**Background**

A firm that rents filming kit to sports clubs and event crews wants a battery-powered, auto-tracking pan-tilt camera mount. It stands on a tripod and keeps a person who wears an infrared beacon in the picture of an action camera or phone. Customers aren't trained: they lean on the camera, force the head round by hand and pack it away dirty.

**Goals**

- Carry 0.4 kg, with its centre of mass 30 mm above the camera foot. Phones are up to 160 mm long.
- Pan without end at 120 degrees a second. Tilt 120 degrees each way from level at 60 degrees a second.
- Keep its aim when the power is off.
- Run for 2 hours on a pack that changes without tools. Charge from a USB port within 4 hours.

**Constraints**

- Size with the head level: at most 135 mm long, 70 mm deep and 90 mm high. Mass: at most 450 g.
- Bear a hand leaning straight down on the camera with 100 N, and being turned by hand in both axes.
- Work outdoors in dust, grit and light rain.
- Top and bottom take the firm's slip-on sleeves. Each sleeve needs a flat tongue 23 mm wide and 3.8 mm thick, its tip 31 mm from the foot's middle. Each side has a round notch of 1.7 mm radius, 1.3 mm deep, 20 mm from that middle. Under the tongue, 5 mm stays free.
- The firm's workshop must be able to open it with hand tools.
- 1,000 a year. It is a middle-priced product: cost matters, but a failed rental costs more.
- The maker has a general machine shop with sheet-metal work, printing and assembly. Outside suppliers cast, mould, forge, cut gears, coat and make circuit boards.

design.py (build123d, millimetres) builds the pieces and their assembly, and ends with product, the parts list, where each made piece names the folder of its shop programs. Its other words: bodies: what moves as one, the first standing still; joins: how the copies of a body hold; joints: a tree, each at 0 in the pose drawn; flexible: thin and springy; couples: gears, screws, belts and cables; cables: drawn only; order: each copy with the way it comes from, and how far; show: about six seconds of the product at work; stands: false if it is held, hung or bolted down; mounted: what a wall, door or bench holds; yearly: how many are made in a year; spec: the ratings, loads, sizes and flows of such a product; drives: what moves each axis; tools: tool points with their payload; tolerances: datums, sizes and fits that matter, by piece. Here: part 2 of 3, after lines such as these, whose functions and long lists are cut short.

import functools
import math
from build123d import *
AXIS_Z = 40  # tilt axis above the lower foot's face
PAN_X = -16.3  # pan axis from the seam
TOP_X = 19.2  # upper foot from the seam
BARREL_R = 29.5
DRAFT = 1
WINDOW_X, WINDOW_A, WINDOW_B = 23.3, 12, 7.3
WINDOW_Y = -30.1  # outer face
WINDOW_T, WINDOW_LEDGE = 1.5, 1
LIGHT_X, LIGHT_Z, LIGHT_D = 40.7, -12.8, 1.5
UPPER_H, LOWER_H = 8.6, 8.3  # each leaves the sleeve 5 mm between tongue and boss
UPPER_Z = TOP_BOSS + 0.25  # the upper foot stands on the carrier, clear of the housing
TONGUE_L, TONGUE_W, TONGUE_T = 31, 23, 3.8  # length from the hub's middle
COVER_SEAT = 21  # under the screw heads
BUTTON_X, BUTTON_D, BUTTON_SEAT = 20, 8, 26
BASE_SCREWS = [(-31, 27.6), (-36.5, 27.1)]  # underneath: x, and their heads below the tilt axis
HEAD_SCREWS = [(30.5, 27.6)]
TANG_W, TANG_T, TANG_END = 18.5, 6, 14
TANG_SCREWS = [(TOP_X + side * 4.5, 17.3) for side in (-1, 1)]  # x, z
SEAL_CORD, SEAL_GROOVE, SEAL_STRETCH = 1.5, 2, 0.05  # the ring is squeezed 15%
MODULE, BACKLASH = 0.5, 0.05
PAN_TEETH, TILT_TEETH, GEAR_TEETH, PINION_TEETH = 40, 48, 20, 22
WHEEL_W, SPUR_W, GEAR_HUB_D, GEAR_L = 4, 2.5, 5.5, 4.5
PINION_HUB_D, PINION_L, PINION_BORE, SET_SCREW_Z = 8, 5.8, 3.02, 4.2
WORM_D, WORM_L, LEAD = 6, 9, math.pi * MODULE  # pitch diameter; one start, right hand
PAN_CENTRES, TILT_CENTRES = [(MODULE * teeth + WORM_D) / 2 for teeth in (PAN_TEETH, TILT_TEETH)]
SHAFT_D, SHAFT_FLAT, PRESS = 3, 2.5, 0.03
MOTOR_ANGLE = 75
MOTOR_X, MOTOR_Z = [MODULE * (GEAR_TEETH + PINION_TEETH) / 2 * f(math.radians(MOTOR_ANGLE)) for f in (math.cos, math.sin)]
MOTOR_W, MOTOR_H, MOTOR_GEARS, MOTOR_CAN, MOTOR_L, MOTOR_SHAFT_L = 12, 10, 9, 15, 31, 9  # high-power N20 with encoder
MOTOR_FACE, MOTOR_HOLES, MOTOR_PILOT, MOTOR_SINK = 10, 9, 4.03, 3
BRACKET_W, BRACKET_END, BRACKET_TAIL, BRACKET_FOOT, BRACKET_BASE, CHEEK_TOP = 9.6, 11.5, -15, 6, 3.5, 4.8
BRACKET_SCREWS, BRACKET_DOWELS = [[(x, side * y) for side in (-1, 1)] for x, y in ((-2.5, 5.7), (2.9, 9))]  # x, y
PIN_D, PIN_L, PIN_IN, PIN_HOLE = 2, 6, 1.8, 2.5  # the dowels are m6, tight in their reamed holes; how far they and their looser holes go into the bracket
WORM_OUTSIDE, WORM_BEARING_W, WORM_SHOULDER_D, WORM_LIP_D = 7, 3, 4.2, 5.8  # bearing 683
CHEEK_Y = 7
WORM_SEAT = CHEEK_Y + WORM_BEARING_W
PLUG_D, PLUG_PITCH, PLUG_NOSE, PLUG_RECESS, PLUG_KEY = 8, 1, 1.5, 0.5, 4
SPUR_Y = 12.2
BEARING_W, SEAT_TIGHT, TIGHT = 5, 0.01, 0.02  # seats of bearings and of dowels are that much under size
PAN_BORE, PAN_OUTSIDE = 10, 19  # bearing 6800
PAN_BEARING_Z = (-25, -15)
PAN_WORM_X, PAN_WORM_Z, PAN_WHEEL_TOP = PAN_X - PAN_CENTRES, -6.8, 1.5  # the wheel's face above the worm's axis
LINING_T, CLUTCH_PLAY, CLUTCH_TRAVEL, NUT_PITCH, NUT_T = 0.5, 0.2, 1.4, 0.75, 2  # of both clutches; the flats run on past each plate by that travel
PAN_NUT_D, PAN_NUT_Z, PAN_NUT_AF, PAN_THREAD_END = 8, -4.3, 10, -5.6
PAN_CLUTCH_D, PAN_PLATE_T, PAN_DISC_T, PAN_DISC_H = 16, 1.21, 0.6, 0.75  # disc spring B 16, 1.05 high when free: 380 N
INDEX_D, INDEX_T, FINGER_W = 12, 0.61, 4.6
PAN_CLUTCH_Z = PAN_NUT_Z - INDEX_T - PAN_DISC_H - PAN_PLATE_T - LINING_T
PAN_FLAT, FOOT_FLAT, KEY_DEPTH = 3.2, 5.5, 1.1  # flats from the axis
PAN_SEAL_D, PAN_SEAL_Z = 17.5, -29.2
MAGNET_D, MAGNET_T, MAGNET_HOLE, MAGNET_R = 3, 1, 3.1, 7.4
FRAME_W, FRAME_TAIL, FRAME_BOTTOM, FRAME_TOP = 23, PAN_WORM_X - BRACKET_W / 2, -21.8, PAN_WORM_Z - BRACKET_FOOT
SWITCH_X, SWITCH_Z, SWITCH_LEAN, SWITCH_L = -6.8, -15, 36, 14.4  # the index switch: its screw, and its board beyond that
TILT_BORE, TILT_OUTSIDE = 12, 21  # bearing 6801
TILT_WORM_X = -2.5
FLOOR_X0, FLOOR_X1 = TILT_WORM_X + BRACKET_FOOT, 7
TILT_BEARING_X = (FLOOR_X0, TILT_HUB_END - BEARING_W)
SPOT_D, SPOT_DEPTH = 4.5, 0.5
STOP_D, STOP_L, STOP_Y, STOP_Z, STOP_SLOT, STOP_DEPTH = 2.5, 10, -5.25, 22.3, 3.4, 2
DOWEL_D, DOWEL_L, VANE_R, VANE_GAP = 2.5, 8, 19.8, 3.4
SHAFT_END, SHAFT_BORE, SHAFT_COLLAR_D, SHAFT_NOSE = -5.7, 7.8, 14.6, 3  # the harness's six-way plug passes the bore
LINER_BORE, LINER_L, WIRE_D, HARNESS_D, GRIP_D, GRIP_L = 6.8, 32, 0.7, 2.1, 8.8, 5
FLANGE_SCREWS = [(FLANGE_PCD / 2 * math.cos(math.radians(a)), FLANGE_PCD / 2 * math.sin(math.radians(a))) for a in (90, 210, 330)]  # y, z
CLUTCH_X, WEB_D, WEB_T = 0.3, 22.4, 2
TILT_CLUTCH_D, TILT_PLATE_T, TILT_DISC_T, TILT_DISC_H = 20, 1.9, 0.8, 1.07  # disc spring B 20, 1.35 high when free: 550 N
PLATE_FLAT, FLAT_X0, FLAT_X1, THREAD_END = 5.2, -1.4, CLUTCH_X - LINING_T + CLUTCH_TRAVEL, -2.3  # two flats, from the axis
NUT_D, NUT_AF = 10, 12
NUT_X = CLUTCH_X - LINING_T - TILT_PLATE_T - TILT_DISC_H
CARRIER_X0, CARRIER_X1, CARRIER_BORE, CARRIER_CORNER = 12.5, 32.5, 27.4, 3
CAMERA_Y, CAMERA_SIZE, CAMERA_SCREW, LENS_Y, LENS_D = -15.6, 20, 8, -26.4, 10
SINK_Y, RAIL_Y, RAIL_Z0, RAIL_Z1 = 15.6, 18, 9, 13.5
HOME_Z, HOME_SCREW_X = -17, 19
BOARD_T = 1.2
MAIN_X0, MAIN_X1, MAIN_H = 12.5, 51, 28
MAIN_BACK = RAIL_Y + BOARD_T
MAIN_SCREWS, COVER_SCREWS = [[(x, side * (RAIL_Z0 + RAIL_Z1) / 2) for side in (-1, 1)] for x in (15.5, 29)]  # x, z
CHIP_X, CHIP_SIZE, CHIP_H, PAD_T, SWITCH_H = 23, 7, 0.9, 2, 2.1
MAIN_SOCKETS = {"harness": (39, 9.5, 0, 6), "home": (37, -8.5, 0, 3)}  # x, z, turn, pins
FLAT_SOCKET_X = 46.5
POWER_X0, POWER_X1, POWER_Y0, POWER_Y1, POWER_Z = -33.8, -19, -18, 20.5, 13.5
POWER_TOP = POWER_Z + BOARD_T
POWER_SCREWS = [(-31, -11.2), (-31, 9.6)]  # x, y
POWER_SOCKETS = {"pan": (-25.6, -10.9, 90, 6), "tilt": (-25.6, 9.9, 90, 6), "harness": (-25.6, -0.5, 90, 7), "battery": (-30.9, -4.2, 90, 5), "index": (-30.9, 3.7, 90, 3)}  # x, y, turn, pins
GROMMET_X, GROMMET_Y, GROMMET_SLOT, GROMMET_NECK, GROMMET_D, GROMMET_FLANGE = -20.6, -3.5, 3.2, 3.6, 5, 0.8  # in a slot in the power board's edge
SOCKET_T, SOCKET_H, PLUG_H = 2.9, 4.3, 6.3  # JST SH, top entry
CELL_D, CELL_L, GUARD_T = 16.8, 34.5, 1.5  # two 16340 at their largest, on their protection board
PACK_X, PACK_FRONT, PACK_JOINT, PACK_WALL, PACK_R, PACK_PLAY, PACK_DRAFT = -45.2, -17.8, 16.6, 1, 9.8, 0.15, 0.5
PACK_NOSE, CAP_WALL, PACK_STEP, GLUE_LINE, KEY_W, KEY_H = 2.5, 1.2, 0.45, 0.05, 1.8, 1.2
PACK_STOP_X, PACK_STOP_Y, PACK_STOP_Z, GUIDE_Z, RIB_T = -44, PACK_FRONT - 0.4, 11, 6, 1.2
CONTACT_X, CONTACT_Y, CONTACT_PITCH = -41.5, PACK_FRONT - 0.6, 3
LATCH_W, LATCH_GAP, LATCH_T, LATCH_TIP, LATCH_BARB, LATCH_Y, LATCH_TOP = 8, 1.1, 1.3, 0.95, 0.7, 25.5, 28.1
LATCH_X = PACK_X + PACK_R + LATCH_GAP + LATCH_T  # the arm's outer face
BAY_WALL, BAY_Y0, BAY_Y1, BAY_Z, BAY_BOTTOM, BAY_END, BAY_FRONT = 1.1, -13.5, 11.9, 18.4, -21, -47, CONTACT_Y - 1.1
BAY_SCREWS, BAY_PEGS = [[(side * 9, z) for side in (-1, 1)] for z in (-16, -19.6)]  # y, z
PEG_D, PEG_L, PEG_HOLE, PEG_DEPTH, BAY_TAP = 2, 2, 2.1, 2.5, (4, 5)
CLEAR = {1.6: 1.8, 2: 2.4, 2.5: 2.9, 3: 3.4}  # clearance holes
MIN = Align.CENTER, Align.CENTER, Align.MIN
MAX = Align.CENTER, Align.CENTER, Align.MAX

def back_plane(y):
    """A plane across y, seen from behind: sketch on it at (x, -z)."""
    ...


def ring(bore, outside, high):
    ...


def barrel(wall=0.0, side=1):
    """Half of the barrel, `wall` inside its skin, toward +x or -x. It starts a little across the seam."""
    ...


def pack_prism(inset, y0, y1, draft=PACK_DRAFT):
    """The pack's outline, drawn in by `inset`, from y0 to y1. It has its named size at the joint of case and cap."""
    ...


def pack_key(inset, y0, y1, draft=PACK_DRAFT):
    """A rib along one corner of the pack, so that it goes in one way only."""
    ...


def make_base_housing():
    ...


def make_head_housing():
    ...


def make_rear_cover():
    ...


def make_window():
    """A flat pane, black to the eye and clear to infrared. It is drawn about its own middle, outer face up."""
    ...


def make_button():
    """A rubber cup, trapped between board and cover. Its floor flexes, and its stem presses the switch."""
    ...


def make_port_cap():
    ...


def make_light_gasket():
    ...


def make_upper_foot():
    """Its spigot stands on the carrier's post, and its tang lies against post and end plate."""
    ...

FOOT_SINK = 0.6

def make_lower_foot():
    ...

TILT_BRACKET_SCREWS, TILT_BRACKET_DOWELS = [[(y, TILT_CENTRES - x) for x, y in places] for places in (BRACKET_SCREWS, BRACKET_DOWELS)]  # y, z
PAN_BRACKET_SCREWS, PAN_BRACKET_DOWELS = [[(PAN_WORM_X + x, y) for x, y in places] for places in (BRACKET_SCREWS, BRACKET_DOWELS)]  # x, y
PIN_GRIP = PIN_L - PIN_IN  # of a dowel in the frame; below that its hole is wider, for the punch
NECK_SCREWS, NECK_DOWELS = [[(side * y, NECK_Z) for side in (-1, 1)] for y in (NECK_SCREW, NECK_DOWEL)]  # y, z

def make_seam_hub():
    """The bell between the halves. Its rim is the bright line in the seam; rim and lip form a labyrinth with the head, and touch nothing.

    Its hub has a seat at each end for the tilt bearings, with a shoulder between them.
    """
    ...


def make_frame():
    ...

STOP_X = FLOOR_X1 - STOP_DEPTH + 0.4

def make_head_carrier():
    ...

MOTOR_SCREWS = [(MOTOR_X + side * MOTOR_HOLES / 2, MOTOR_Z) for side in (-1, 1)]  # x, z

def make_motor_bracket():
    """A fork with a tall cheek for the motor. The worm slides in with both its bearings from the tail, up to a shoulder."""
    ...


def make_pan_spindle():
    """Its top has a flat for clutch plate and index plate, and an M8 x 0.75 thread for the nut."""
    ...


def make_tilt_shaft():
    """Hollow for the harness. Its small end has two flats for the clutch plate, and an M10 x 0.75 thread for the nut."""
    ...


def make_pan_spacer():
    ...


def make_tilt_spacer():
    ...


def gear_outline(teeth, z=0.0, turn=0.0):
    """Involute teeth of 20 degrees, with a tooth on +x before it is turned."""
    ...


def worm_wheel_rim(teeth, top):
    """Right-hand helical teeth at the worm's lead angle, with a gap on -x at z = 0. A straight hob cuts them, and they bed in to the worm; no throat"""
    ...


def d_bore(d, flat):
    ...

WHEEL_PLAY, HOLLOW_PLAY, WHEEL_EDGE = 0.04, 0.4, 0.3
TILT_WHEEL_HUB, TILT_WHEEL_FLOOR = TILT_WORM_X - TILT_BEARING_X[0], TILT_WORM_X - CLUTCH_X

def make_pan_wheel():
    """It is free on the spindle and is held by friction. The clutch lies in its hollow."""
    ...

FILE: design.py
def make_tilt_wheel():
    """It is free on the shaft and drives it by friction. The clutch lies in its hollow."""
    with BuildPart() as wheel:
        add(worm_wheel_rim(TILT_TEETH, WHEEL_W / 2))
        with Locations((0, 0, -WHEEL_W / 2)):
            Cylinder(WEB_D / 2, WEB_T - TILT_WHEEL_FLOOR - WHEEL_W / 2, align=MAX)
            Cylinder(SHAFT_COLLAR_D / 2, -TILT_WHEEL_HUB - WHEEL_W / 2, align=MAX)
        Cylinder((TILT_BORE + WHEEL_PLAY) / 2, 20, mode=Mode.SUBTRACT)
        with Locations((0, 0, TILT_WHEEL_FLOOR)):
            Cylinder((TILT_CLUTCH_D + HOLLOW_PLAY) / 2, 2 * WHEEL_W, align=MIN, mode=Mode.SUBTRACT)
        with Locations((0, 0, TILT_WHEEL_HUB)):
            Cone(TILT_BORE / 2 + WHEEL_EDGE, TILT_BORE / 2, WHEEL_EDGE, align=MIN, mode=Mode.SUBTRACT)
    return wheel.part


PAN_PLATE = PAN_CLUTCH_D, PAN_NUT_D + CLUTCH_PLAY, PAN_FLAT + CLUTCH_PLAY / 2, (0,), PAN_PLATE_T
TILT_PLATE = TILT_CLUTCH_D, TILT_BORE + CLUTCH_PLAY, PLATE_FLAT + CLUTCH_PLAY / 2, (90, 270), TILT_PLATE_T


def clutch_plate(outside, hole, flat, angles, thick):
    """Keyed to its shaft by the flats at those angles, so that the clutch slips at the lining and not under the spring."""
    with BuildPart() as plate:
        with BuildSketch():
            Circle(outside / 2)
            with BuildSketch(mode=Mode.SUBTRACT):
                Circle(hole / 2)
                with Locations(*[Rot(0, 0, angle) * Pos(flat + 1, 0) for angle in angles]):
                    Rectangle(2, hole, mode=Mode.SUBTRACT)
        extrude(amount=thick)
    return plate.part


def make_pan_clutch_plate():
    return clutch_plate(*PAN_PLATE)


def make_tilt_clutch_plate():
    return clutch_plate(*TILT_PLATE)


def make_index_plate():
    """Keyed to the spindle, so that its magnet keeps its place against the foot when the clutch slips."""
    with BuildPart() as plate:
        add(clutch_plate(INDEX_D, *PAN_PLATE[1:4], INDEX_T))
        with BuildSketch():
            SlotCenterToCenter(2 * MAGNET_R, FINGER_W, rotation=90)
            split(bisect_by=Plane.XZ.offset(INDEX_D / 2 - 1))
        extrude(amount=INDEX_T)
        with Locations((0, -MAGNET_R)):
            Cylinder(MAGNET_HOLE / 2, INDEX_T, align=MIN, mode=Mode.SUBTRACT)
    return plate.part


PLUG_L, PLUG_NOSE_D, PLUG_SOCKET = -WORM_SEAT - BRACKET_TAIL, WORM_OUTSIDE - 0.3, PLUG_KEY + 0.05
PLUG_EDGE = (PLUG_D - PLUG_NOSE_D) / 2


def make_bearing_plug():
    """M8 x 1, with a hexagon socket. Its nose bears on the outer ring; it is turned in until the worm has no end float, and set with thread lock."""
    r, shoulder = PLUG_D / 2, PLUG_L - PLUG_NOSE
    with BuildPart() as plug:
        with BuildSketch(Plane.XZ):
            Polygon((0, 0), (r, 0), (r, shoulder - PLUG_EDGE), (PLUG_NOSE_D / 2, shoulder), (PLUG_NOSE_D / 2, PLUG_L),
                    (WORM_LIP_D / 2, PLUG_L), (WORM_LIP_D / 2, PLUG_L - PLUG_RECESS), (0, PLUG_L - PLUG_RECESS), align=None)
        revolve(axis=Axis.Z)
        with BuildSketch():
            RegularPolygon(PLUG_SOCKET / 2, 6, major_radius=False)
        extrude(amount=PLUG_L, mode=Mode.SUBTRACT)
    return plug.part


WORM_TIP, WORM_ROOT = WORM_OUTSIDE / 2 - 0.05, WORM_D / 2 - 1.25 * MODULE  # it passes through its bearing's seat
WORM_FLOOR = LEAD / 2 - 2.5 * MODULE * math.tan(math.radians(20))  # width of the groove at its root
WORM_END, WORM_END_D, WORM_EDGE = SPUR_Y + GEAR_L, SHAFT_D - PRESS, 0.3


def make_worm():
    """In one piece with its journals, about z = 0, where a thread crosses +x. The flat on its long end takes the gear, and stops it."""
    top, journal, end = WORM_TIP + 0.2, SHAFT_D / 2, WORM_END_D / 2
    mouth = WORM_FLOOR / 2 + (top - WORM_ROOT) * math.tan(math.radians(20))
    section = Face(Wire.make_polygon([(WORM_ROOT, 0, -WORM_FLOOR / 2), (top, 0, -mouth), (top, 0, mouth), (WORM_ROOT, 0, WORM_FLOOR / 2)]))
    groove = Solid.sweep(section, Edge.make_helix(LEAD, LEAD, WORM_D / 2), is_frenet=True)
    with BuildPart() as worm:
        Cylinder(WORM_TIP, WORM_L + 4 * LEAD, rotation=(0, 0, 90))
        for k in range(-4, 5):
            add(Pos(0, 0, (k - 0.5) * LEAD) * groove, mode=Mode.SUBTRACT)
        Cylinder(top, WORM_L, mode=Mode.INTERSECT)
        with BuildSketch(Plane.XZ):
            Polygon((0, -WORM_SEAT), (journal - WORM_EDGE, -WORM_SEAT), (journal, WORM_EDGE - WORM_SEAT), (journal, -CHEEK_Y), (WORM_SHOULDER_D / 2, -CHEEK_Y), (WORM_SHOULDER_D / 2, CHEEK_Y),
                    (journal, CHEEK_Y), (journal, WORM_SEAT), (end, WORM_SEAT + WORM_EDGE), (end, WORM_END - WORM_EDGE), (end - WORM_EDGE, WORM_END), (0, WORM_END), align=None)
        revolve(axis=Axis.Z)
        with Locations((SHAFT_FLAT - journal, 0, SPUR_Y)):
            Box(SHAFT_D, SHAFT_D, GEAR_L, align=(Align.MIN, Align.CENTER, Align.MIN), mode=Mode.SUBTRACT)
    return worm.part


def make_worm_gear():
    """The spur gear on the worm, with a tooth toward the motor. Its D bore is pressed on by hand."""
    with BuildPart() as gear:
        extrude(Face(gear_outline(GEAR_TEETH, turn=-math.radians(MOTOR_ANGLE))), amount=SPUR_W, dir=(0, 0, 1))
        Cylinder(GEAR_HUB_D / 2, GEAR_L, align=MIN)
        extrude(d_bore(WORM_END_D - 2 * PRESS, SHAFT_FLAT - SHAFT_D / 2 - PRESS), amount=GEAR_L, mode=Mode.SUBTRACT)
    return gear.part


def make_motor_pinion():
    """It slips onto the gearmotor's shaft, with a set screw on the flat, and comes off to free the motor's screws."""
    with BuildPart() as pinion:
        extrude(Face(gear_outline(PINION_TEETH)), amount=SPUR_W, dir=(0, 0, 1))
        Cylinder(PINION_HUB_D / 2, PINION_L, align=MIN)
        Cylinder(PINION_BORE / 2, PINION_L, align=MIN, mode=Mode.SUBTRACT)
        with Locations(Plane.YZ.shift_origin((0, 0, SET_SCREW_Z))):
            Cylinder(1, PINION_HUB_D, align=MIN, mode=Mode.SUBTRACT)  # M2
    return pinion.part


# ================================================================ Battery


def case_room():
    with BuildPart() as hollow:
        add(pack_prism(PACK_WALL, PACK_FRONT + PACK_WALL, PACK_JOINT + 2 * PACK_STEP))
        fillet(hollow.faces().sort_by(Axis.Y)[0].edges(), PACK_NOSE - PACK_WALL)
    return hollow.part


def case_outside():
    with BuildPart() as solid:
        add(pack_prism(0, PACK_FRONT, PACK_JOINT))
        fillet(solid.faces().sort_by(Axis.Y)[0].edges(), PACK_NOSE)
        add(pack_key(0, PACK_FRONT + PACK_NOSE + 1, PACK_JOINT))
        with BuildSketch(back_plane(PACK_JOINT)):  # the foot of the latch
            with Locations((LATCH_X, 0)):
                Rectangle(LATCH_GAP + LATCH_T + PACK_WALL / 2, LATCH_W, align=(Align.MAX, Align.CENTER))
        extrude(amount=-LATCH_T, taper=DRAFT)
        with Locations(*[back_plane(PACK_FRONT - 0.5) * Pos(CONTACT_X, k * CONTACT_PITCH) for k in (-1, 0, 1)]):
            Cone(1.15, 1.05, 2, align=MIN, mode=Mode.SUBTRACT)
    return solid.part


def latch():
    """An arm that stands outside the closed shell. Its barb catches behind the housing; a fingernail presses its tip toward the cap."""
    with BuildPart() as arm:
        with BuildSketch(Plane.XY):
            Polygon((LATCH_X - LATCH_T, PACK_JOINT), (LATCH_X, PACK_JOINT), (LATCH_X + 0.06, LATCH_Y - 2.5), (LATCH_X + LATCH_BARB, LATCH_Y - 0.3), (LATCH_X + LATCH_BARB + 0.01, LATCH_Y),
                    (LATCH_X + 0.03, LATCH_Y), (LATCH_X, LATCH_TOP), (LATCH_X - LATCH_TIP, LATCH_TOP), align=None)
        extrude(amount=LATCH_W / 2, both=True)
    return arm.part


def make_battery_case():
    with BuildPart() as case:
        add([case_outside(), latch()])
        add(pack_prism(PACK_WALL / 2 + GLUE_LINE, PACK_JOINT, PACK_JOINT + PACK_STEP, -PACK_DRAFT))  # a tongue that centres the cap; the lap is glued all round
        add(case_room(), mode=Mode.SUBTRACT)
    return case.part


def cap_outside():
    with BuildPart() as solid:
        add([outline(0, PACK_JOINT, BARREL_R, -PACK_DRAFT) for outline in (pack_prism, pack_key)])
        add(barrel(side=-1), mode=Mode.INTERSECT)
    return solid.part


def cap_room():
    with BuildPart() as hollow:
        add(pack_prism(CAP_WALL, PACK_JOINT - 1, BARREL_R, -PACK_DRAFT) & barrel(CAP_WALL, -1))
        add(pack_prism(PACK_WALL / 2, PACK_JOINT - 1, PACK_JOINT + PACK_STEP + GLUE_LINE, -PACK_DRAFT))
    return hollow.part


def make_battery_cap():
    """The pack's outer end, flush with the barrel."""
    with BuildPart() as cap:
        add(cap_outside())
        add(cap_room(), mode=Mode.SUBTRACT)
    return cap.part


BAY_X = FRAME_TAIL - BAY_WALL
BAY_POST, BAY_POST_H, LEDGE_END = 4.6, 5.1, -20.5
BLOCK_W, BLOCK_L, BLOCK_H = 3, 9, 4


def bay_pins():
    """Pilot holes for the power board's screws."""
    return [Solid.make_cone(0.87, 0.8, BAY_POST_H + 0.1, Plane((x, y, POWER_Z), z_dir=(0, 0, -1))) for x, y in POWER_SCREWS]


def bay_inner():
    """What stands on the wall toward the pack: two guides, two pads beside the pack's nose, and a rib with a notch for the contact block."""
    with BuildPart() as ribs:
        with BuildSketch(Plane.YZ.offset(BAY_X)):
            with Locations(*[((BAY_Y0 + BAY_Y1) / 2, side * (BAY_Z + 0.6)) for side in (-1, 1)]):
                Rectangle(BAY_Y1 - BAY_Y0 - 2, 1.3)
            with Locations((BAY_FRONT - 0.65, 0)):
                Rectangle(1.3, 19)
        extrude(amount=BAY_END - BAY_X, taper=0.6)
        with BuildSketch(Plane.YZ.offset(BAY_X)):
            with Locations(*[(BAY_FRONT - 0.5, side * GUIDE_Z) for side in (-1, 1)]):
                Rectangle(10, 2, align=(Align.MIN, Align.CENTER))
        extrude(amount=-0.3, taper=45)
        with BuildSketch(Plane.YZ.offset(CONTACT_X + BLOCK_W / 2)):
            with Locations((BAY_FRONT, 0)):
                Rectangle(6, BLOCK_L + 0.1)
        extrude(amount=-10, taper=-0.6, mode=Mode.SUBTRACT)
    return ribs.part


def bay_outer():
    """The wall, with two pegs that locate it on the frame. Posts and ledges carry the power board, and rest on the pan motor and its bracket."""
    post_z = POWER_Z + 0.03 - BAY_POST_H / 2
    with BuildPart() as wall:
        with BuildSketch(Plane.YZ.offset(BAY_X)):
            with Locations((BAY_Y0, BAY_BOTTOM)):
                RectangleRounded(BAY_Y1 - BAY_Y0, BAY_Z + 1.4 - BAY_BOTTOM, 1, align=Align.MIN)
            with Locations((BAY_FRONT - 1.5, 0)):
                Rectangle(10, 19.4, align=(Align.MIN, Align.CENTER))
            with Locations(*BAY_SCREWS):
                Circle(CLEAR[2] / 2, mode=Mode.SUBTRACT)
        extrude(amount=BAY_WALL)
        with BuildSketch(Plane.YZ.offset(FRAME_TAIL)):
            with Locations(*BAY_PEGS):
                Circle(PEG_D / 2)
        extrude(amount=PEG_L, taper=0.55)
        for wide, end in ((BAY_POST, POWER_SCREWS[0][0] + BAY_POST / 2), (RIB_T + 0.2, LEDGE_END)):
            with BuildSketch(Plane.YZ.offset(FRAME_TAIL)):
                with Locations(*[(y, post_z) for _, y in POWER_SCREWS]):
                    Rectangle(wide, BAY_POST_H)
            extrude(amount=end - FRAME_TAIL, taper=0.55)
    return wall.part


def make_battery_bay():
    with BuildPart() as bay:
        add([bay_outer(), bay_inner()])
        add(bay_pins(), mode=Mode.SUBTRACT)
    return bay.part


# ================================================================ Boards

MAIN_MID, POWER_MID = ((MAIN_X0 + MAIN_X1) / 2, 0), ((POWER_X0 + POWER_X1) / 2, (POWER_Y0 + POWER_Y1) / 2)
MAIN_CORNER, POWER_CORNER = 3, 2


def bare_board(length, width, corner, middle, holes):
    with BuildPart() as board:
        with BuildSketch():
            RectangleRounded(length, width, corner)
            with Locations(*[(x - middle[0], y - middle[1]) for x, y in holes]):
                Circle(1.1, mode=Mode.SUBTRACT)
        extrude(amount=BOARD_T)
    return board.part


def make_main_board():
    return bare_board(MAIN_X1 - MAIN_X0, MAIN_H, MAIN_CORNER, MAIN_MID, MAIN_SCREWS + COVER_SCREWS)


def make_power_board():
    with BuildPart() as board:
        add(bare_board(POWER_X1 - POWER_X0, POWER_Y1 - POWER_Y0, POWER_CORNER, POWER_MID, POWER_SCREWS))
        with BuildSketch():
            with Locations((POWER_X1 - POWER_MID[0], GROMMET_Y - POWER_MID[1])):
                SlotCenterToCenter(2 * (POWER_X1 - GROMMET_X), GROMMET_SLOT)
        extrude(amount=BOARD_T, mode=Mode.SUBTRACT)
    return board.part


# ================================================================ Bought parts


def make_bearing_inner(d, shoulder, wide=BEARING_W):
    return ring(d, shoulder, wide)


def make_bearing_outer(shoulder, outside, wide=BEARING_W):
    """With both its seals."""
    with BuildPart() as outer:
        add(ring(shoulder + 0.5, outside, wide))
        chamfer(outer.edges().filter_by(GeomType.CIRCLE).group_by(SortBy.RADIUS)[-1], 0.3)
    return outer.part


def make_dowel(d, length):
    with BuildPart() as pin:
        Cylinder(d / 2, length, align=MIN)
        chamfer(pin.edges().filter_by(GeomType.CIRCLE), d / 10)
    return pin.part


def make_o_ring(d):
    with BuildPart() as seal:
        Torus((d + SEAL_CORD) / 2, SEAL_CORD / 2)
    return seal.part


def make_pan_screw(d, length, head_d, head_h):
    """A pan head with a cross recess."""
    with BuildPart() as screw:
        Cylinder(head_d / 2, head_h, align=MIN)
        fillet(screw.edges().sort_by(Axis.Z)[-1], head_h / 2)
        Cylinder(d / 2, length, align=MAX)
        with Locations((0, 0, head_h)):
            for turn in (0, 90):
                Box(head_d / 2, d / 4, head_h / 2, rotation=(0, 0, turn), align=MAX, mode=Mode.SUBTRACT)
    return screw.part


def make_sunk_screw(d, length, key):
    """ISO 10642."""
    with BuildPart() as screw:
        Cone(d / 2, 1.12 * d, 0.62 * d, align=MAX)
        Cylinder(d / 2, length, align=MAX)
        with BuildSketch():
            RegularPolygon(key / 2, 6, major_radius=False)
        extrude(amount=-0.4 * d, mode=Mode.SUBTRACT)
    return screw.part


def make_motor_screw():
    """ISO 7046 M1.6 x 3."""
    with BuildPart() as screw:
        Cone(0.8, MOTOR_SINK / 2, MOTOR_SINK / 2 - 0.8, align=MAX)
        Cylinder(0.8, 3, align=MAX)
        for turn in (0, 90):
            Box(1.6, 0.4, 0.6, rotation=(0, 0, turn), align=MAX, mode=Mode.SUBTRACT)
    return screw.part


def make_socket_screw(d, length, key, head_d=0, head_h=0):
    """ISO 4762, or without a head ISO 4026."""
    with BuildPart() as screw:
        Cylinder(d / 2, length, align=MAX)
        chamfer(screw.edges().sort_by(Axis.Z)[0], d / 8)
        if head_d:
            Cylinder(head_d / 2, head_h, align=MIN)
        with BuildSketch(Plane.XY.offset(head_h)):
            RegularPolygon(key / 2, 6, major_radius=False)
        extrude(amount=-0.55 * d, mode=Mode.SUBTRACT)
    return screw.part


def make_grommet():
    """Slit along one side. Its slot squeezes it shut on the harness."""
    with BuildPart() as grommet:
        with Locations((0, 0, -GROMMET_FLANGE)):
            add(ring(HARNESS_D - 0.3, GROMMET_D, BOARD_T + 2 * GROMMET_FLANGE))
        add(ring(GROMMET_NECK, GROMMET_D + 1, BOARD_T), mode=Mode.SUBTRACT)
    return grommet.part


def make_disc_spring(shaft, outside, thick, high):
    """Drawn as it is fitted."""
    inner, outer = (shaft + CLUTCH_PLAY) / 2, outside / 2
    with BuildPart() as disc:
        with BuildSketch(Plane.XZ):
            Polygon((outer, 0), (outer, thick), (inner, high), (inner, high - thick), align=None)
        revolve(axis=Axis.Z)
    return disc.part


def make_clutch_nut(d, across):
    with BuildPart() as nut:
        with BuildSketch():
            RegularPolygon(across / 2, 6, major_radius=False)
            Circle(d / 2, mode=Mode.SUBTRACT)
        extrude(amount=NUT_T)
    return nut.part


def make_gearmotor():
    """N20: open gearbox, flatted can, and the encoder's board and magnet behind."""
    end = -MOTOR_GEARS - MOTOR_CAN
    with BuildPart() as motor:
        for z, thick in ((0, 1.5), (1 - MOTOR_GEARS, 1), (end - 2, 1)):
            with Locations((0, 0, z)):
                Box(MOTOR_W, MOTOR_H, thick, align=MAX)
        with Locations(*[(side * (MOTOR_W / 2 - 1.1), side * (1.1 - MOTOR_H / 2), -0.5) for side in (-1, 1)]):
            Cylinder(1, MOTOR_GEARS - 1, align=MAX)
        with Locations((-1.8, -1.8, 0.8 - MOTOR_GEARS)):
            Cylinder(2.9, 3.2, align=MIN)
        Cylinder(2, 0.8, align=MIN)
        Cylinder(SHAFT_D / 2 + 0.03, 4, mode=Mode.SUBTRACT)
        with GridLocations(MOTOR_HOLES, 0, 2, 1):
            Cylinder(0.8, 4, mode=Mode.SUBTRACT)
        with BuildSketch(Plane.XY.offset(-MOTOR_GEARS)):
            Circle(MOTOR_W / 2)
            Rectangle(MOTOR_W + 1, MOTOR_H, mode=Mode.INTERSECT)
        extrude(amount=-MOTOR_CAN)
        with Locations((0, 0, end)):
            Cylinder(2.5, 2, align=MAX)
            Cylinder(0.5, 6, align=MAX)
        with Locations((0, 0, -MOTOR_L)):
            Cylinder(3.8, 2.5, align=MIN)
    return motor.part


def make_gearmotor_shaft():
    with BuildPart() as shaft:
        with Locations((0, 0, -4.5)):
            Cylinder(SHAFT_D / 2, MOTOR_SHAFT_L + 4.5, align=MIN)
            Cylinder(3.3, 2.8, align=MIN)
        with Locations((SHAFT_FLAT - SHAFT_D / 2, 0, 1)):
            Box(SHAFT_D, SHAFT_D, MOTOR_SHAFT_L, align=(Align.MIN, Align.CENTER, Align.MIN), mode=Mode.SUBTRACT)
    return shaft.part


def make_camera():
    with BuildPart() as camera:
        with BuildSketch():
            RectangleRounded(CAMERA_SIZE, CAMERA_SIZE, 1.5)
            with GridLocations(0, 2 * CAMERA_SCREW, 1, 2):
                Circle(1.1, mode=Mode.SUBTRACT)
        extrude(amount=1)
        Box(10.5, 10.5, 5, align=MIN)
        Cylinder(4, CAMERA_Y - LENS_Y, align=MIN)
        with Locations((0, 0, CAMERA_Y - LENS_Y)):
            Cylinder(LENS_D / 2, 2.5, align=MAX)
            Cone(1.5, 2.8, 0.8, align=MAX, mode=Mode.SUBTRACT)
        with Locations((CAMERA_SIZE / 2 - 2, 0, 1)):
            Box(3.5, 11, 1.2, align=MIN)
    return camera.part


def make_index_switch():
    with BuildPart() as switch:
        with Locations((0, SWITCH_L, 0)):
            Box(6, SWITCH_L + 2.6, 1, align=(Align.CENTER, Align.MAX, Align.MIN))
        with Locations((0, SWITCH_L - 1.6, 1)):
            Box(3, 1.6, 1, align=MIN)
        Cylinder(1.1, 1, align=MIN, mode=Mode.SUBTRACT)
    return switch.part


def make_home_switch():
    """A slotted optical switch with one lug; the slot opens to -x."""
    back, middle = CARRIER_X0 - HOME_SCREW_X, VANE_R + HOME_Z
    with BuildPart() as switch:
        with Locations((back, 0, 0)):
            Box(2.5 - back, 5, 1, align=(Align.MIN, Align.CENTER, Align.MIN))
            Box(6, 4, 2 * middle, align=MIN)
        with Locations((back, 0, middle)):
            Box(3, 4, VANE_GAP, align=(Align.MAX, Align.CENTER, Align.CENTER), mode=Mode.SUBTRACT)
        Cylinder(1.1, 1, align=MIN, mode=Mode.SUBTRACT)
    return switch.part


def make_contact_block():
    with BuildPart() as block:
        Box(BLOCK_W, BLOCK_L, BLOCK_H, align=MAX)
        Box(BLOCK_W, BLOCK_L + 3, 1, align=MAX)  # this flange bears on the bay's rib
        with GridLocations(0, CONTACT_PITCH, 1, 3):
            Cylinder(0.75, BLOCK_H, align=MAX, mode=Mode.SUBTRACT)
    return block.part


def make_contact():
    """A spring pin with its solder cup, drawn pressed in."""
    with BuildPart() as pin:
        Cylinder(0.75, BLOCK_H + 1, align=MAX)
        Cylinder(0.5, PACK_FRONT + PACK_WALL - CONTACT_Y, align=MIN)
    return pin.part


def make_cells():
    """Two cells side by side on their protection board, whose pads face the contacts; the board is drawn with the height of its parts."""
    with BuildPart() as cells:
        with BuildSketch():
            SlotCenterToCenter(CELL_D, CELL_D - 2 * GUARD_T, rotation=90)
        extrude(amount=GUARD_T)
        with Locations(*[(0, side * CELL_D / 2, GUARD_T) for side in (-1, 1)]):
            Cylinder(CELL_D / 2 - 0.02, CELL_L, align=MIN)
        fillet(cells.edges().group_by(Axis.Z)[-1], 1)
    return cells.part


def make_socket(pins):
    """Its pocket lies off centre and has a groove at each end, so that the plug goes in one way only."""
    with BuildPart() as socket:
        Box(pins + 2, SOCKET_T, SOCKET_H, align=MIN)
        with Locations((0, 0.1, 1.3)):
            Box(pins + 0.4, 2, SOCKET_H, align=MIN, mode=Mode.SUBTRACT)
            with Locations((0, -0.5, 0)):
                Box(pins + 1.2, 0.6, SOCKET_H, align=MIN, mode=Mode.SUBTRACT)
    return socket.part


def make_plug(pins):
    with BuildPart() as plug:
        with Locations((0, 0.1, 1.3)):
            Box(pins + 0.4, 2.04, SOCKET_H - 1.3, align=MIN)
            with Locations((0, -0.5, 0)):
                Box(pins + 1.2, 0.6, SOCKET_H - 1.3, align=MIN)
        with Locations((0, 0, SOCKET_H)):
            Box(pins + 1, SOCKET_T - 0.1, PLUG_H - SOCKET_H, align=MIN)
    return plug.part


def make_flat_socket():
    with BuildPart() as socket:
        Box(4.3, 10.8, SOCKET_H, align=MIN)
        with Locations((0, 0, SOCKET_H)):
            Box(0.5, 8.1, 3, align=MAX, mode=Mode.SUBTRACT)
    return socket.part


def make_block(length, width, high):
    with BuildPart() as block:
        Box(length, width, high, align=MIN)
    return block.part


# ================================================================ Places

X, Y, Z = Vector(1, 0, 0), Vector(0, 1, 0), Vector(0, 0, 1)
BARREL = Pos(0, 0, AXIS_Z)


def spot(x, y, z):
    """A point in barrel coordinates, in the product's frame."""
    return [x, y, z + AXIS_Z]


def place(x, y, z, way=Z):
    """At that point of the barrel, with the piece's z along `way`."""
    return Plane(spot(x, y, z), x_dir=Y if way.X else X, z_dir=way).location


PAN_DRIVE = place(PAN_WORM_X, 0, PAN_WORM_Z)
TILT_DRIVE = Plane(spot(TILT_WORM_X, 0, TILT_CENTRES), x_dir=-Z, z_dir=-X).location
DRIVES = PAN_DRIVE, TILT_DRIVE
ALONG = Rot(-90, 0, 0)  # lays a piece's z along a drive's worm
MOTOR = Pos(MOTOR_X, MOTOR_FACE, MOTOR_Z) * ALONG
PINION_TURN = Rot(0, 0, 180 / PINION_TEETH - MOTOR_ANGLE)  # a gap toward the worm, and the set screw away from it
PINION = Pos(MOTOR_X, SPUR_Y, MOTOR_Z) * ALONG * PINION_TURN
WORM_BEARINGS = [drive * Pos(0, y, 0) * ALONG for drive in DRIVES for y in (-WORM_SEAT, CHEEK_Y)]
SWITCH = place(SWITCH_X, -FRAME_W / 2, SWITCH_Z, -Y) * Rot(0, 0, SWITCH_LEAN)
PAN_INNER, TILT_INNER, WORM_INNER = 12.9, 14.9, 4.3  # shoulders of the inner rings
LIGHT_Y0, LIGHT_Y1 = -23, 17
SOCKETS = [  # place, pins, board
    *[(place(x, y, POWER_TOP) * Rot(0, 0, turn), pins, "Power board-1") for x, y, turn, pins in POWER_SOCKETS.values()],
    *[(place(x, RAIL_Y, z, -Y) * Rot(0, 0, turn), pins, "Main board-1") for x, z, turn, pins in MAIN_SOCKETS.values()],
]


def names(piece, *numbers):
    return [f"{piece}-{n}" for n in numbers or (1,)]


def connectors(kind, board):
    """The names of a board's sockets or plugs."""
    return [f"{kind} {pins}-pin-{1 + [s[1] for s in SOCKETS[:n]].count(pins)}" for n, (_, pins, on) in enumerate(SOCKETS) if on == board]


def put(copies, way, travel):
    return {"put": copies, "from": list(way), "travel": travel}


def rings(bearing, n):
    return [f"{bearing} bearing {which} ring-{n}" for which in ("outer", "inner")]


def drive_steps(n, axis, drive):
    """A drive unit is built on the bench: the worm with its bearings, the plug, then motor and gears."""
    along = Plane(drive).y_dir
    return {"group": f"{axis} drive", "steps": [
        {"put": names("Motor bracket", n)},
        {"group": f"{axis} worm", "steps": [{"put": names("Worm", n)}, put(rings("Worm", 2 * n - 1), -along, 6), put(rings("Worm", 2 * n), along, 12)]},
        put([f"@{axis} worm"], -along, 34),
        put(names("Bearing plug", n), -along, 8),
        put(names(f"{axis.title()} gearmotor") + names(f"{axis.title()} gearmotor shaft"), -along, 36),
        put(names("Motor screw, thread lock", 2 * n - 1, 2 * n), along, 6),
        put(names("Worm gear", n), along, 6),
        put(names("Motor pinion", n), along, 8),
        put(names("Pinion screw, thread lock", n), Plane(drive * PINION).x_dir, 5),
    ]}


def drive_joints(axis, drive):
    along = list(Plane(drive).y_dir)
    return [{"name": f"{axis} {name}", "type": "hinge", "on": "base", "moves": f"{axis} {name}", "at": list(at.position), "axis": along} for name, at in (("worm", drive), ("motor", drive * MOTOR))]


def lead(d, finish, *points):
    return {"d": d, "finish": finish, "through": [[body, spot(*at), list(Vector(way).normalized())] for body, at, way in points]}


def power_socket(name, way=-Z, pin=0):
    x, y, *_ = POWER_SOCKETS[name]
    return "base", (x, y + pin, POWER_TOP + PLUG_H), way


def main_socket(name, pin=0):
    x, z, *_ = MAIN_SOCKETS[name]
    return "head", (x + pin, RAIL_Y - PLUG_H, z), Y


def harness_wire(number, angle, colour):
    """From the pin of that number on the power board over a loop, through grommet, shaft and grip, to the same on the main board; `angle` is its place in the bundle."""
    a, b = [WIRE_D * f(math.radians(angle)) for f in (math.cos, math.sin)]
    pin, head_pin = [number - (sockets["harness"][3] + 1) / 2 for sockets in (POWER_SOCKETS, MAIN_SOCKETS)]  # from the middle of each plug
    x, y, z = power_socket("harness", pin=pin)[1]
    leg = Vector(GROMMET_X + a, GROMMET_Y + b, z)
    across = leg - (x, y, z)
    return lead(WIRE_D, colour, power_socket("harness", Z, pin), ("base", leg - across / 2 + Z * (across.length / 2 + a / 2), across), ("base", leg, -Z), ("base", (leg.X, leg.Y, POWER_Z - GROMMET_FLANGE), -Z),
                ("base", (CHANNEL_X + a, leg.Y, 6.5), -Z), ("base", (-12.5, b - 1.5, a + 0.2), (1, 0.3, 0)), ("base", (SHAFT_END, b, a), X),
                ("head", (GRIP_X, b, a), X), ("head", (CARRIER_X1, b, a), X), main_socket("harness", head_pin))


def battery_wire(k, colour):
    return lead(0.8, colour, ("base", (CONTACT_X, CONTACT_Y - BLOCK_H - 0.6, k * CONTACT_PITCH), X), ("base", (-32.5 - k, -21.5, 9), (0.2, 0.2, 1)), ("base", (-31 - k, -18, 16.5), (0, 1, 1.2)),
                ("base", (-31.5 - k, -7 + 1.25 * k, 24 + 0.3 * k), Y), power_socket("battery", pin=1.5 * k))


def gearmotor(ratio, rpm, rated, stall):
    name = f"micro metal gear motor N20, high power, 6 V, {ratio}:1, {rpm} rpm, {rated} N m rated, {stall} N m and 1.6 A at stall, with Hall encoder and suppression capacitor"
    holes = [{"male": False, "d": 1.6, "pitch": 0.35, "from": [side * MOTOR_HOLES / 2, 0, 0], "to": [side * MOTOR_HOLES / 2, 0, -1.5]} for side in (-1, 1)]
    return {"bought": name, "material": "steel", "finish": "zinc steel", "grams": 10.5, "threads": holes}, {"bought": name, "material": "steel", "finish": "steel", "grams": 1.5}


def panel_nut(d, across, grams):
    return {"bought": f"thin panel nut M{d}x{NUT_PITCH}, hexagon {across}, {NUT_T} thick, brass", "material": "brass", "finish": "nickel", "grams": grams,
            "threads": [{"male": False, "d": d, "pitch": NUT_PITCH, "from": [0, 0, 0], "to": [0, 0, NUT_T]}]}


def made(name, material, finish, **more):
    return {name: {"folder": name.lower().replace(" ", "_"), "material": material, "finish": finish, **more}}


YELLOW, ALUMINIUM, STAINLESS, BRONZE, BRASS = "#f0bc0c gloss paint", "aluminium 6061-T6", "stainless steel 303", "phosphor bronze", "brass C360"
CONTACTS = "spring contact block, 3 gold pins, 3 A"
PAN_MOTOR, TILT_MOTOR = gearmotor(30, 1000, 0.014, 0.056), gearmotor(50, 590, 0.021, 0.084)
PAN_MOTOR_X, PAN_MOTOR_Z = PAN_WORM_X + MOTOR_X, PAN_WORM_Z + MOTOR_Z
TILT_MOTOR_X, TILT_MOTOR_Z = TILT_WORM_X - MOTOR_Z, TILT_CENTRES - MOTOR_X
ENCODER_Y = MOTOR_FACE - MOTOR_GEARS - MOTOR_CAN - 2.5
FOOT_FACE, PAYLOAD = [spot(TOP_X - TONGUE_L / 2, 0, z) for z in (UPPER_Z + UPPER_H, 72)]  # the second is the camera's centre
GRIP_X = SHAFT_END + LINER_L
CHANNEL_X = (PAN_MOTOR_X + MOTOR_W / 2 + TILT_MOTOR_X - MOTOR_H / 2) / 2  # the gap between the motors

if __name__ == "__main__":
    m2x4, m2x6, m2x12 = [make_pan_screw(2, length, 4, 1.6) for length in (4, 6, 12)]
    m25x10, m16x3, tapping = make_pan_screw(2.5, 10, 5, 2.1), make_motor_screw(), make_pan_screw(2.2, 6, 4.2, 1.8)
    bracket, bearing_plug, worm, worm_gear, pinion = make_motor_bracket(), make_bearing_plug(), make_worm(), make_worm_gear(), make_motor_pinion()
    motor, motor_shaft = make_gearmotor(), make_gearmotor_shaft()
    assembly = Compound(children=[
        Pos(PAN_X, 0, LOWER_H) * Rot(0, 180, 0) * make_lower_foot(),  # Lower foot-1
        Pos(PAN_X, 0, FOOT_SINK) * Rot(0, 180, 0) * make_sunk_screw(3, 20, 2),  # Foot screw, thread lock-1
        place(PAN_X, 0, PAN_SEAL_Z) * make_o_ring(PAN_SEAL_D),  # Pan seal-1
        place(PAN_X, 0, 0) * make_pan_spindle(),  # Pan spindle-1
        *[place(PAN_X, 0, z) * make_bearing_inner(PAN_BORE, PAN_INNER) for z in PAN_BEARING_Z],  # Pan bearing inner ring
        place(PAN_X, 0, PAN_WORM_Z) * make_pan_wheel(),  # Pan wheel-1
        place(PAN_X, 0, PAN_CLUTCH_Z) * ring(PAN_NUT_D + CLUTCH_PLAY, PAN_CLUTCH_D, LINING_T),  # Pan friction washer-1
        place(PAN_X, 0, PAN_CLUTCH_Z + LINING_T) * make_pan_clutch_plate(),  # Pan clutch plate-1

        place(PAN_X, 0, PAN_NUT_Z - INDEX_T - PAN_DISC_H) * make_disc_spring(PAN_NUT_D, PAN_CLUTCH_D, PAN_DISC_T, PAN_DISC_H),  # Pan disc spring-1
        place(PAN_X, 0, PAN_NUT_Z - INDEX_T) * make_index_plate(),  # Index plate-1
        place(PAN_X, -MAGNET_R, PAN_NUT_Z - INDEX_T) * Solid.make_cylinder(MAGNET_D / 2, MAGNET_T),  # Index magnet-1
        place(PAN_X, 0, PAN_NUT_Z) * make_clutch_nut(PAN_NUT_D, PAN_NUT_AF),  # Pan clutch nut, thread lock-1
        BARREL * make_base_housing(),  # Base housing-1
        BARREL * make_frame(),  # Frame-1
        *[place(PAN_X, 0, z) * make_bearing_outer(PAN_INNER, PAN_OUTSIDE) for z in PAN_BEARING_Z],  # Pan bearing outer ring
        place(PAN_X, 0, PAN_BEARING_Z[0] + BEARING_W) * make_pan_spacer(),  # Pan spacer-1
        BARREL * make_seam_hub(),  # Seam hub-1
        *[place(x, 0, 0, X) * make_bearing_outer(TILT_INNER, TILT_OUTSIDE) for x in TILT_BEARING_X],  # Tilt bearing outer ring
        place(TILT_BEARING_X[0] + BEARING_W, 0, 0, X) * make_tilt_spacer(),  # Tilt spacer-1
        place(FLOOR_X0 + 0.5, 0, -VANE_R, X) * make_dowel(DOWEL_D, DOWEL_L),  # Home vane-1
        *[place(FLOOR_X1, y, z, -X) * make_dowel(DOWEL_D, DOWEL_L) for y, z in NECK_DOWELS],  # Frame dowel
        *[place(FLOOR_X1, y, z, X) * m25x10 for y, z in NECK_SCREWS],  # Frame screw, thread lock
        *[drive * bracket for drive in DRIVES],  # Motor bracket
        *[drive * Pos(x, y, -BRACKET_FOOT - PIN_GRIP) * make_dowel(PIN_D, PIN_L) for drive in DRIVES for x, y in BRACKET_DOWELS],  # Bracket dowel
        *[at * make_bearing_outer(WORM_INNER, WORM_OUTSIDE, WORM_BEARING_W) for at in WORM_BEARINGS],  # Worm bearing outer ring
        *[at * make_bearing_inner(SHAFT_D, WORM_INNER, WORM_BEARING_W) for at in WORM_BEARINGS],  # Worm bearing inner ring
        *[drive * Pos(0, BRACKET_TAIL, 0) * ALONG * bearing_plug for drive in DRIVES],  # Bearing plug
        *[drive * ALONG * worm for drive in DRIVES],  # Worm
        *[drive * Pos(0, SPUR_Y, 0) * ALONG * worm_gear for drive in DRIVES],  # Worm gear
        *[drive * PINION * pinion for drive in DRIVES],  # Motor pinion
        *[drive * PINION * Pos(PINION_HUB_D / 2, 0, SET_SCREW_Z) * Rot(0, 90, 0) * make_socket_screw(2, 3, 0.9) for drive in DRIVES],  # Pinion screw, thread lock
        PAN_DRIVE * MOTOR * motor,  # Pan gearmotor-1
        PAN_DRIVE * MOTOR * PINION_TURN * motor_shaft,  # Pan gearmotor shaft-1
        TILT_DRIVE * MOTOR * motor,  # Tilt gearmotor-1
        TILT_DRIVE * MOTOR * PINION_TURN * motor_shaft,  # Tilt gearmotor shaft-1
        *[drive * Pos(x, BRACKET_END, z) * ALONG * m16x3 for drive in DRIVES for x, z in MOTOR_SCREWS],  # Motor screw, thread lock
        *[place(x, y, FRAME_BOTTOM, -Z) * m2x12 for x, y in PAN_BRACKET_SCREWS],  # Pan bracket screw, thread lock
        *[place(FLOOR_X1 - SPOT_DEPTH, y, z, X) * m2x6 for y, z in TILT_BRACKET_SCREWS],  # Tilt bracket screw, thread lock
        SWITCH * make_index_switch(),  # Pan index switch-1
        BARREL * make_battery_bay(),  # Battery bay-1
        *[place(BAY_X, y, z, -X) * m2x4 for y, z in BAY_SCREWS],  # Bay screw
        place(CONTACT_X, CONTACT_Y, 0, Y) * make_contact_block(),  # Contact block-1
        *[place(CONTACT_X, CONTACT_Y, k * CONTACT_PITCH, Y) * make_contact() for k in (-1, 0, 1)],  # Battery contact
        place(*POWER_MID, POWER_Z) * make_power_board(),  # Power board-1
        place(GROMMET_X, GROMMET_Y, POWER_Z) * make_grommet(),  # Harness grommet-1
        *[at * make_socket(3) for at, pins, _ in SOCKETS if pins == 3],  # Socket 3-pin
        *[at * make_socket(5) for at, pins, _ in SOCKETS if pins == 5],  # Socket 5-pin
        *[at * make_socket(6) for at, pins, _ in SOCKETS if pins == 6],  # Socket 6-pin
        *[at * make_socket(7) for at, pins, _ in SOCKETS if pins == 7],  # Socket 7-pin
        *[at * make_plug(3) for at, pins, _ in SOCKETS if pins == 3],  # Plug 3-pin
        *[at * make_plug(5) for at, pins, _ in SOCKETS if pins == 5],  # Plug 5-pin
        *[at * make_plug(6) for at, pins, _ in SOCKETS if pins == 6],  # Plug 6-pin
        *[at * make_plug(7) for at, pins, _ in SOCKETS if pins == 7],  # Plug 7-pin
        *[place(x, y, POWER_TOP) * tapping for x, y in POWER_SCREWS],  # Power board screw
        BARREL * make_battery_case(),  # Battery case-1
        place(PACK_X, PACK_FRONT + PACK_WALL, 0, Y) * make_cells(),  # Battery cells-1
        BARREL * make_battery_cap(),  # Battery cap-1
        BARREL * make_tilt_shaft(),  # Tilt shaft-1
        place(SHAFT_END, 0, 0, X) * ring(LINER_BORE, SHAFT_BORE + 0.05, LINER_L),  # Harness bush-1
        place(GRIP_X, 0, 0, X) * ring(HARNESS_D - 0.3, GRIP_D, GRIP_L),  # Harness grip-1
        *[place(x, 0, 0, X) * make_bearing_inner(TILT_BORE, TILT_INNER) for x in TILT_BEARING_X],  # Tilt bearing inner ring
        TILT_DRIVE * Pos(TILT_CENTRES, 0, 0) * make_tilt_wheel(),  # Tilt wheel-1
        place(CLUTCH_X, 0, 0, -X) * ring(TILT_BORE + CLUTCH_PLAY, TILT_CLUTCH_D, LINING_T),  # Tilt friction washer-1
        place(CLUTCH_X - LINING_T, 0, 0, -X) * make_tilt_clutch_plate(),  # Tilt clutch plate-1
        place(NUT_X + TILT_DISC_H, 0, 0, -X) * make_disc_spring(NUT_D, TILT_CLUTCH_D, TILT_DISC_T, TILT_DISC_H),  # Tilt disc spring-1
        place(NUT_X, 0, 0, -X) * make_clutch_nut(NUT_D, NUT_AF),  # Tilt clutch nut, thread lock-1
        BARREL * make_head_carrier(),  # Head carrier-1
        *[place(CARRIER_X1, y, z, X) * m2x6 for y, z in FLANGE_SCREWS],  # Flange screw, thread lock
        place(STOP_X, STOP_Y, STOP_Z, X) * make_dowel(STOP_D, STOP_L),  # Stop pin-1
        place(HOME_SCREW_X, 0, HOME_Z, -Z) * make_home_switch(),  # Tilt home switch-1
        *[at * m2x4 for at in (SWITCH * Pos(0, 0, 1), place(HOME_SCREW_X, 0, HOME_Z - 1, -Z))],  # Switch screw
        place(WINDOW_X, CAMERA_Y, 0, -Y) * make_camera(),  # Tracking camera-1
        *[place(WINDOW_X, CAMERA_Y - 1, side * CAMERA_SCREW, -Y) * m2x4 for side in (-1, 1)],  # Camera screw
        place(MAIN_MID[0], MAIN_BACK, 0, -Y) * make_main_board(),  # Main board-1
        place(CHIP_X, RAIL_Y, 0, -Y) * make_block(CHIP_SIZE, CHIP_SIZE, CHIP_H),  # Processor-1
        place(FLAT_SOCKET_X, RAIL_Y, 0, -Y) * make_flat_socket(),  # Flat cable socket-1
        place(CHIP_X, SINK_Y, 0, Y) * make_block(CHIP_SIZE, CHIP_SIZE, PAD_T),  # Heat pad-1
        *[place(x, MAIN_BACK, z, Y) * m2x4 for x, z in MAIN_SCREWS],  # Main board screw
        BARREL * make_head_housing(),  # Head housing-1
        *[place(x, 0, -sink, -Z) * make_sunk_screw(2, 6, 1.3) for x, sink in BASE_SCREWS + HEAD_SCREWS],  # Housing screw
        place(TOP_X, 0, UPPER_Z) * make_upper_foot(),  # Upper foot-1
        *[place(x, TANG_T / 2, z, Y) * make_socket_screw(3, 10, 2.5, 5.5, 3) for x, z in TANG_SCREWS],  # Tang screw, thread lock
        BARREL * make_rear_cover(),  # Rear cover-1
        *[place(x, COVER_SEAT, z, Y) * m2x6 for x, z in COVER_SCREWS],  # Cover screw
        place(BUTTON_X, BUTTON_SEAT, 0, Y) * make_button(),  # Button-1
        BARREL * make_port_cap(),  # Port cap-1
        place(WINDOW_X, LENS_Y, 0, -Y) * make_light_gasket(),  # Light gasket-1
        place(WINDOW_X, WINDOW_Y + WINDOW_T, 0, -Y) * make_window(),  # Window-1
        place(LIGHT_X, LIGHT_Y0, LIGHT_Z, Y) * make_dowel(LIGHT_D, LIGHT_Y1 - LIGHT_Y0),  # Light pipe-1
    ])

product = {
    "name": "Auto-tracking pan-tilt camera mount",
    "yearly": 1000,
    "pieces": {
        **made("Base housing", "PC-ABS", YELLOW),
        **made("Head housing", "PC-ABS", YELLOW),
        **made("Rear cover", "PC-ABS", YELLOW),
        **made("Battery cap", "PC-ABS", YELLOW),
        **made("Battery case", "PC-ABS", "black plastic"),
        **made("Battery bay", "PC-ABS", "dark grey plastic"),
        **made("Window", "PC", "#050505 gloss plastic"),
        **made("Button", "TPE", "dark grey rubber"),
        **made("Port cap", "TPE", "dark grey rubber"),
        **made("Light gasket", "foam", "black foam"),
        **made("Upper foot", ALUMINIUM, "aluminium"),
        **made("Lower foot", ALUMINIUM, "aluminium"),
        **made("Seam hub", ALUMINIUM, "aluminium"),
        **made("Frame", ALUMINIUM, "aluminium"),
        **made("Head carrier", ALUMINIUM, "aluminium"),
        **made("Motor bracket", ALUMINIUM, "aluminium"),
        **made("Pan spindle", STAINLESS, "stainless steel"),
        **made("Tilt shaft", STAINLESS, "stainless steel"),
        **made("Pan spacer", STAINLESS, "stainless steel"),
        **made("Tilt spacer", STAINLESS, "stainless steel"),
        **made("Worm", STAINLESS, "stainless steel"),
        **made("Pan clutch plate", "stainless steel 304", "stainless steel"),
        **made("Tilt clutch plate", "stainless steel 304", "stainless steel"),
        **made("Index plate", "stainless steel 304", "stainless steel"),
        **made("Pan wheel", BRONZE, "bronze"),
        **made("Tilt wheel", BRONZE, "bronze"),
        **made("Bearing plug", BRASS, "brass"),
        **made("Motor pinion", BRASS, "brass"),
        **made("Worm gear", "acetal (POM)", "white plastic"),
        **made("Power board", "FR4", "green plastic"),
        **made("Main board", "FR4", "green plastic"),  # both boards are coated with acrylic lacquer, but for sockets, port and switch
        "Pan gearmotor": PAN_MOTOR[0],
        "Pan gearmotor shaft": PAN_MOTOR[1],
        "Tilt gearmotor": TILT_MOTOR[0],
        "Tilt gearmotor shaft": TILT_MOTOR[1],
        "Pan bearing inner ring": {"bought": "BEARING 6800", "grams": 1.8},  # 2RS, sealed on both sides
        "Pan bearing outer ring": {"bought": "BEARING 6800", "grams": 3.7},
        "Tilt bearing inner ring": {"bought": "BEARING 6801", "grams": 2},  # 2RS
        "Tilt bearing outer ring": {"bought": "BEARING 6801", "grams": 4},
        "Worm bearing inner ring": {"bought": "BEARING 683", "grams": 0.15},  # ZZ, shielded
        "Worm bearing outer ring": {"bought": "BEARING 683", "grams": 0.3},
        "Bracket dowel": {"bought": "ISO2338 2x6"},
        "Frame dowel": {"bought": "ISO2338 2.5x8"},
        "Stop pin": {"bought": "hardened dowel pin 2.5 m6 x 10, steel, ISO 8734", "material": "hardened steel, 60 HRC", "finish": "ground steel", "grams": 0.39},
        "Home vane": {"bought": "ISO2338 2.5x8"},
        "Index magnet": {"bought": "MAGNET 3x1"},
        # The ring is a standard one of 70 Shore A, in silicone grease. It keeps grit from the pan bearings: the housings aren't watertight.
        "Pan seal": {"bought": "ORING 17.5x1.5", "material": "rubber NBR"},
        # Worms, wheels, spur gears and both clutches run in a synthetic grease with PTFE, NLGI 2, which is safe on plastics.
        # At a friction of 0.1 the pan slips at 0.45 N m and the tilt at 0.8, about three times what payload, wind and speeding up ask.
        "Pan friction washer": {"bought": "cotton-phenolic washer 8.2 x 16 x 0.5", "material": "phenolic laminate", "finish": "#7a3b22 plastic", "grams": 0.1},
        "Tilt friction washer": {"bought": "cotton-phenolic washer 12.2 x 20 x 0.5", "material": "phenolic laminate", "finish": "#7a3b22 plastic", "grams": 0.14},
        "Pan disc spring": {"bought": "disc spring DIN 2093 B, 16 x 8.2 x 0.6, 410 N", "material": "spring steel 51CrV4", "finish": "blackened steel", "grams": 0.7, "flexible": True},
        "Tilt disc spring": {"bought": "disc spring DIN 2093 B, 20 x 10.2 x 0.8, 748 N", "material": "spring steel 51CrV4", "finish": "blackened steel", "grams": 1.46, "flexible": True},
        "Pan clutch nut, thread lock": panel_nut(PAN_NUT_D, PAN_NUT_AF, 0.69),
        "Tilt clutch nut, thread lock": panel_nut(NUT_D, NUT_AF, 0.88),
        "Tracking camera": {"bought": "monochrome board camera 20 x 20, 120 frames a second, 55 degree M8 lens, 850 nm band-pass filter, 3.3 V 0.2 W", "material": "FR4", "finish": "black plastic", "grams": 3},
        "Pan index switch": {"bought": "magnetic switch, TMR, 1.5 mT along its board 6 x 17, 3.3 V, with lead", "material": "FR4", "finish": "green plastic", "grams": 0.3},
        "Tilt home switch": {"bought": "slotted optical switch, gap 3.4, one lug, 3.3 V, with lead", "material": "PC", "finish": "black plastic", "grams": 0.3},
        "Processor": {"bought": "microcontroller RP2040, QFN-56, 3.3 V 0.2 W", "material": "epoxy", "finish": "black plastic", "grams": 0.13},
        **{f"Socket {pins}-pin": {"bought": f"board socket JST SH BM0{pins}B-SRSS-TB, 1 A a pin", "material": "PA6", "finish": "#efe6cf plastic", "grams": 0.1} for pins in (3, 5, 6, 7)},
        **{f"Plug {pins}-pin": {"bought": f"crimp plug JST SHR-0{pins}V-S, 1 A a pin", "material": "PA6", "finish": "white plastic", "grams": 0.05} for pins in (3, 5, 6, 7)},
        "Flat cable socket": {"bought": "board socket for flat cable, 15 pins at 0.5, upright, Molex 502231-1500", "material": "PA6", "finish": "black plastic", "grams": 0.3},
        "Heat pad": {"bought": "thermal pad 7 x 7 x 2, self-adhesive, 3 W/mK", "material": "silicone", "finish": "#8fa6c4 rubber", "grams": 0.2},
        "Light pipe": {"bought": "light pipe 1.5 x 40", "material": "PC", "finish": "clear", "grams": 0.1},
        "Battery cells": {"bought": "lithium-ion battery 2 x 16340, 7.4 V 0.8 Ah, with protection and balancing board and thermistor", "material": "steel", "finish": "#2c62b8 plastic", "grams": 39},
        "Contact block": {"bought": CONTACTS, "material": "PA6", "finish": "black plastic", "grams": 0.2},
        "Battery contact": {"bought": CONTACTS, "material": "brass", "finish": "gold", "grams": 0.1},
        "Harness bush": {"bought": "cable bush, slit PTFE sleeve 7.8 x 6.8 x 32", "material": "PTFE", "finish": "white plastic", "grams": 0.8},  # these three are drawn without their slits
        "Harness grip": {"bought": "cable grommet, slit plug for an 8 mm bore and a 2 mm cable", "material": "silicone", "finish": "#3f8f4f rubber", "grams": 0.3},
        "Harness grommet": {"bought": "cable grommet, slit, for a 1.2 mm panel and a 2 mm cable", "material": "silicone", "finish": "black rubber", "grams": 0.05},
        # Liquid thread lock goes only where metal is clamped to metal. It crazes PC-ABS, so the machine screws through plastic and boards have a nylon patch, and are listed as plain ones
        "Foot screw, thread lock": {"bought": "ISO10642 M3x20", "finish": "zinc steel"},  # class 10.9
        "Housing screw": {"bought": "ISO10642 M2x6", "finish": "stainless steel"},
        "Motor screw, thread lock": {"bought": "countersunk screw with cross recess M1.6 x 3, ISO 7046", "material": "steel", "finish": "zinc steel", "grams": 0.05,
                                     "threads": [{"male": True, "d": 1.6, "pitch": 0.35, "from": [0, 0, -0.7], "to": [0, 0, -3]}]},
        "Pan bracket screw, thread lock": {"bought": "ISO7045 M2x12"},
        "Power board screw": {"bought": "TAPPING 2.2x6"},
        "Pinion screw, thread lock": {"bought": "ISO4026 M2x3"},
        "Frame screw, thread lock": {"bought": "ISO7045 M2.5x10"},
        "Tang screw, thread lock": {"bought": "ISO4762 M3x10"},  # class 12.9
        **{name: {"bought": "ISO7045 M2x6"} for name in ("Tilt bracket screw, thread lock", "Flange screw, thread lock", "Cover screw")},
        **{name: {"bought": "ISO7045 M2x4"} for name in ("Bay screw", "Switch screw", "Camera screw", "Main board screw")},
    },
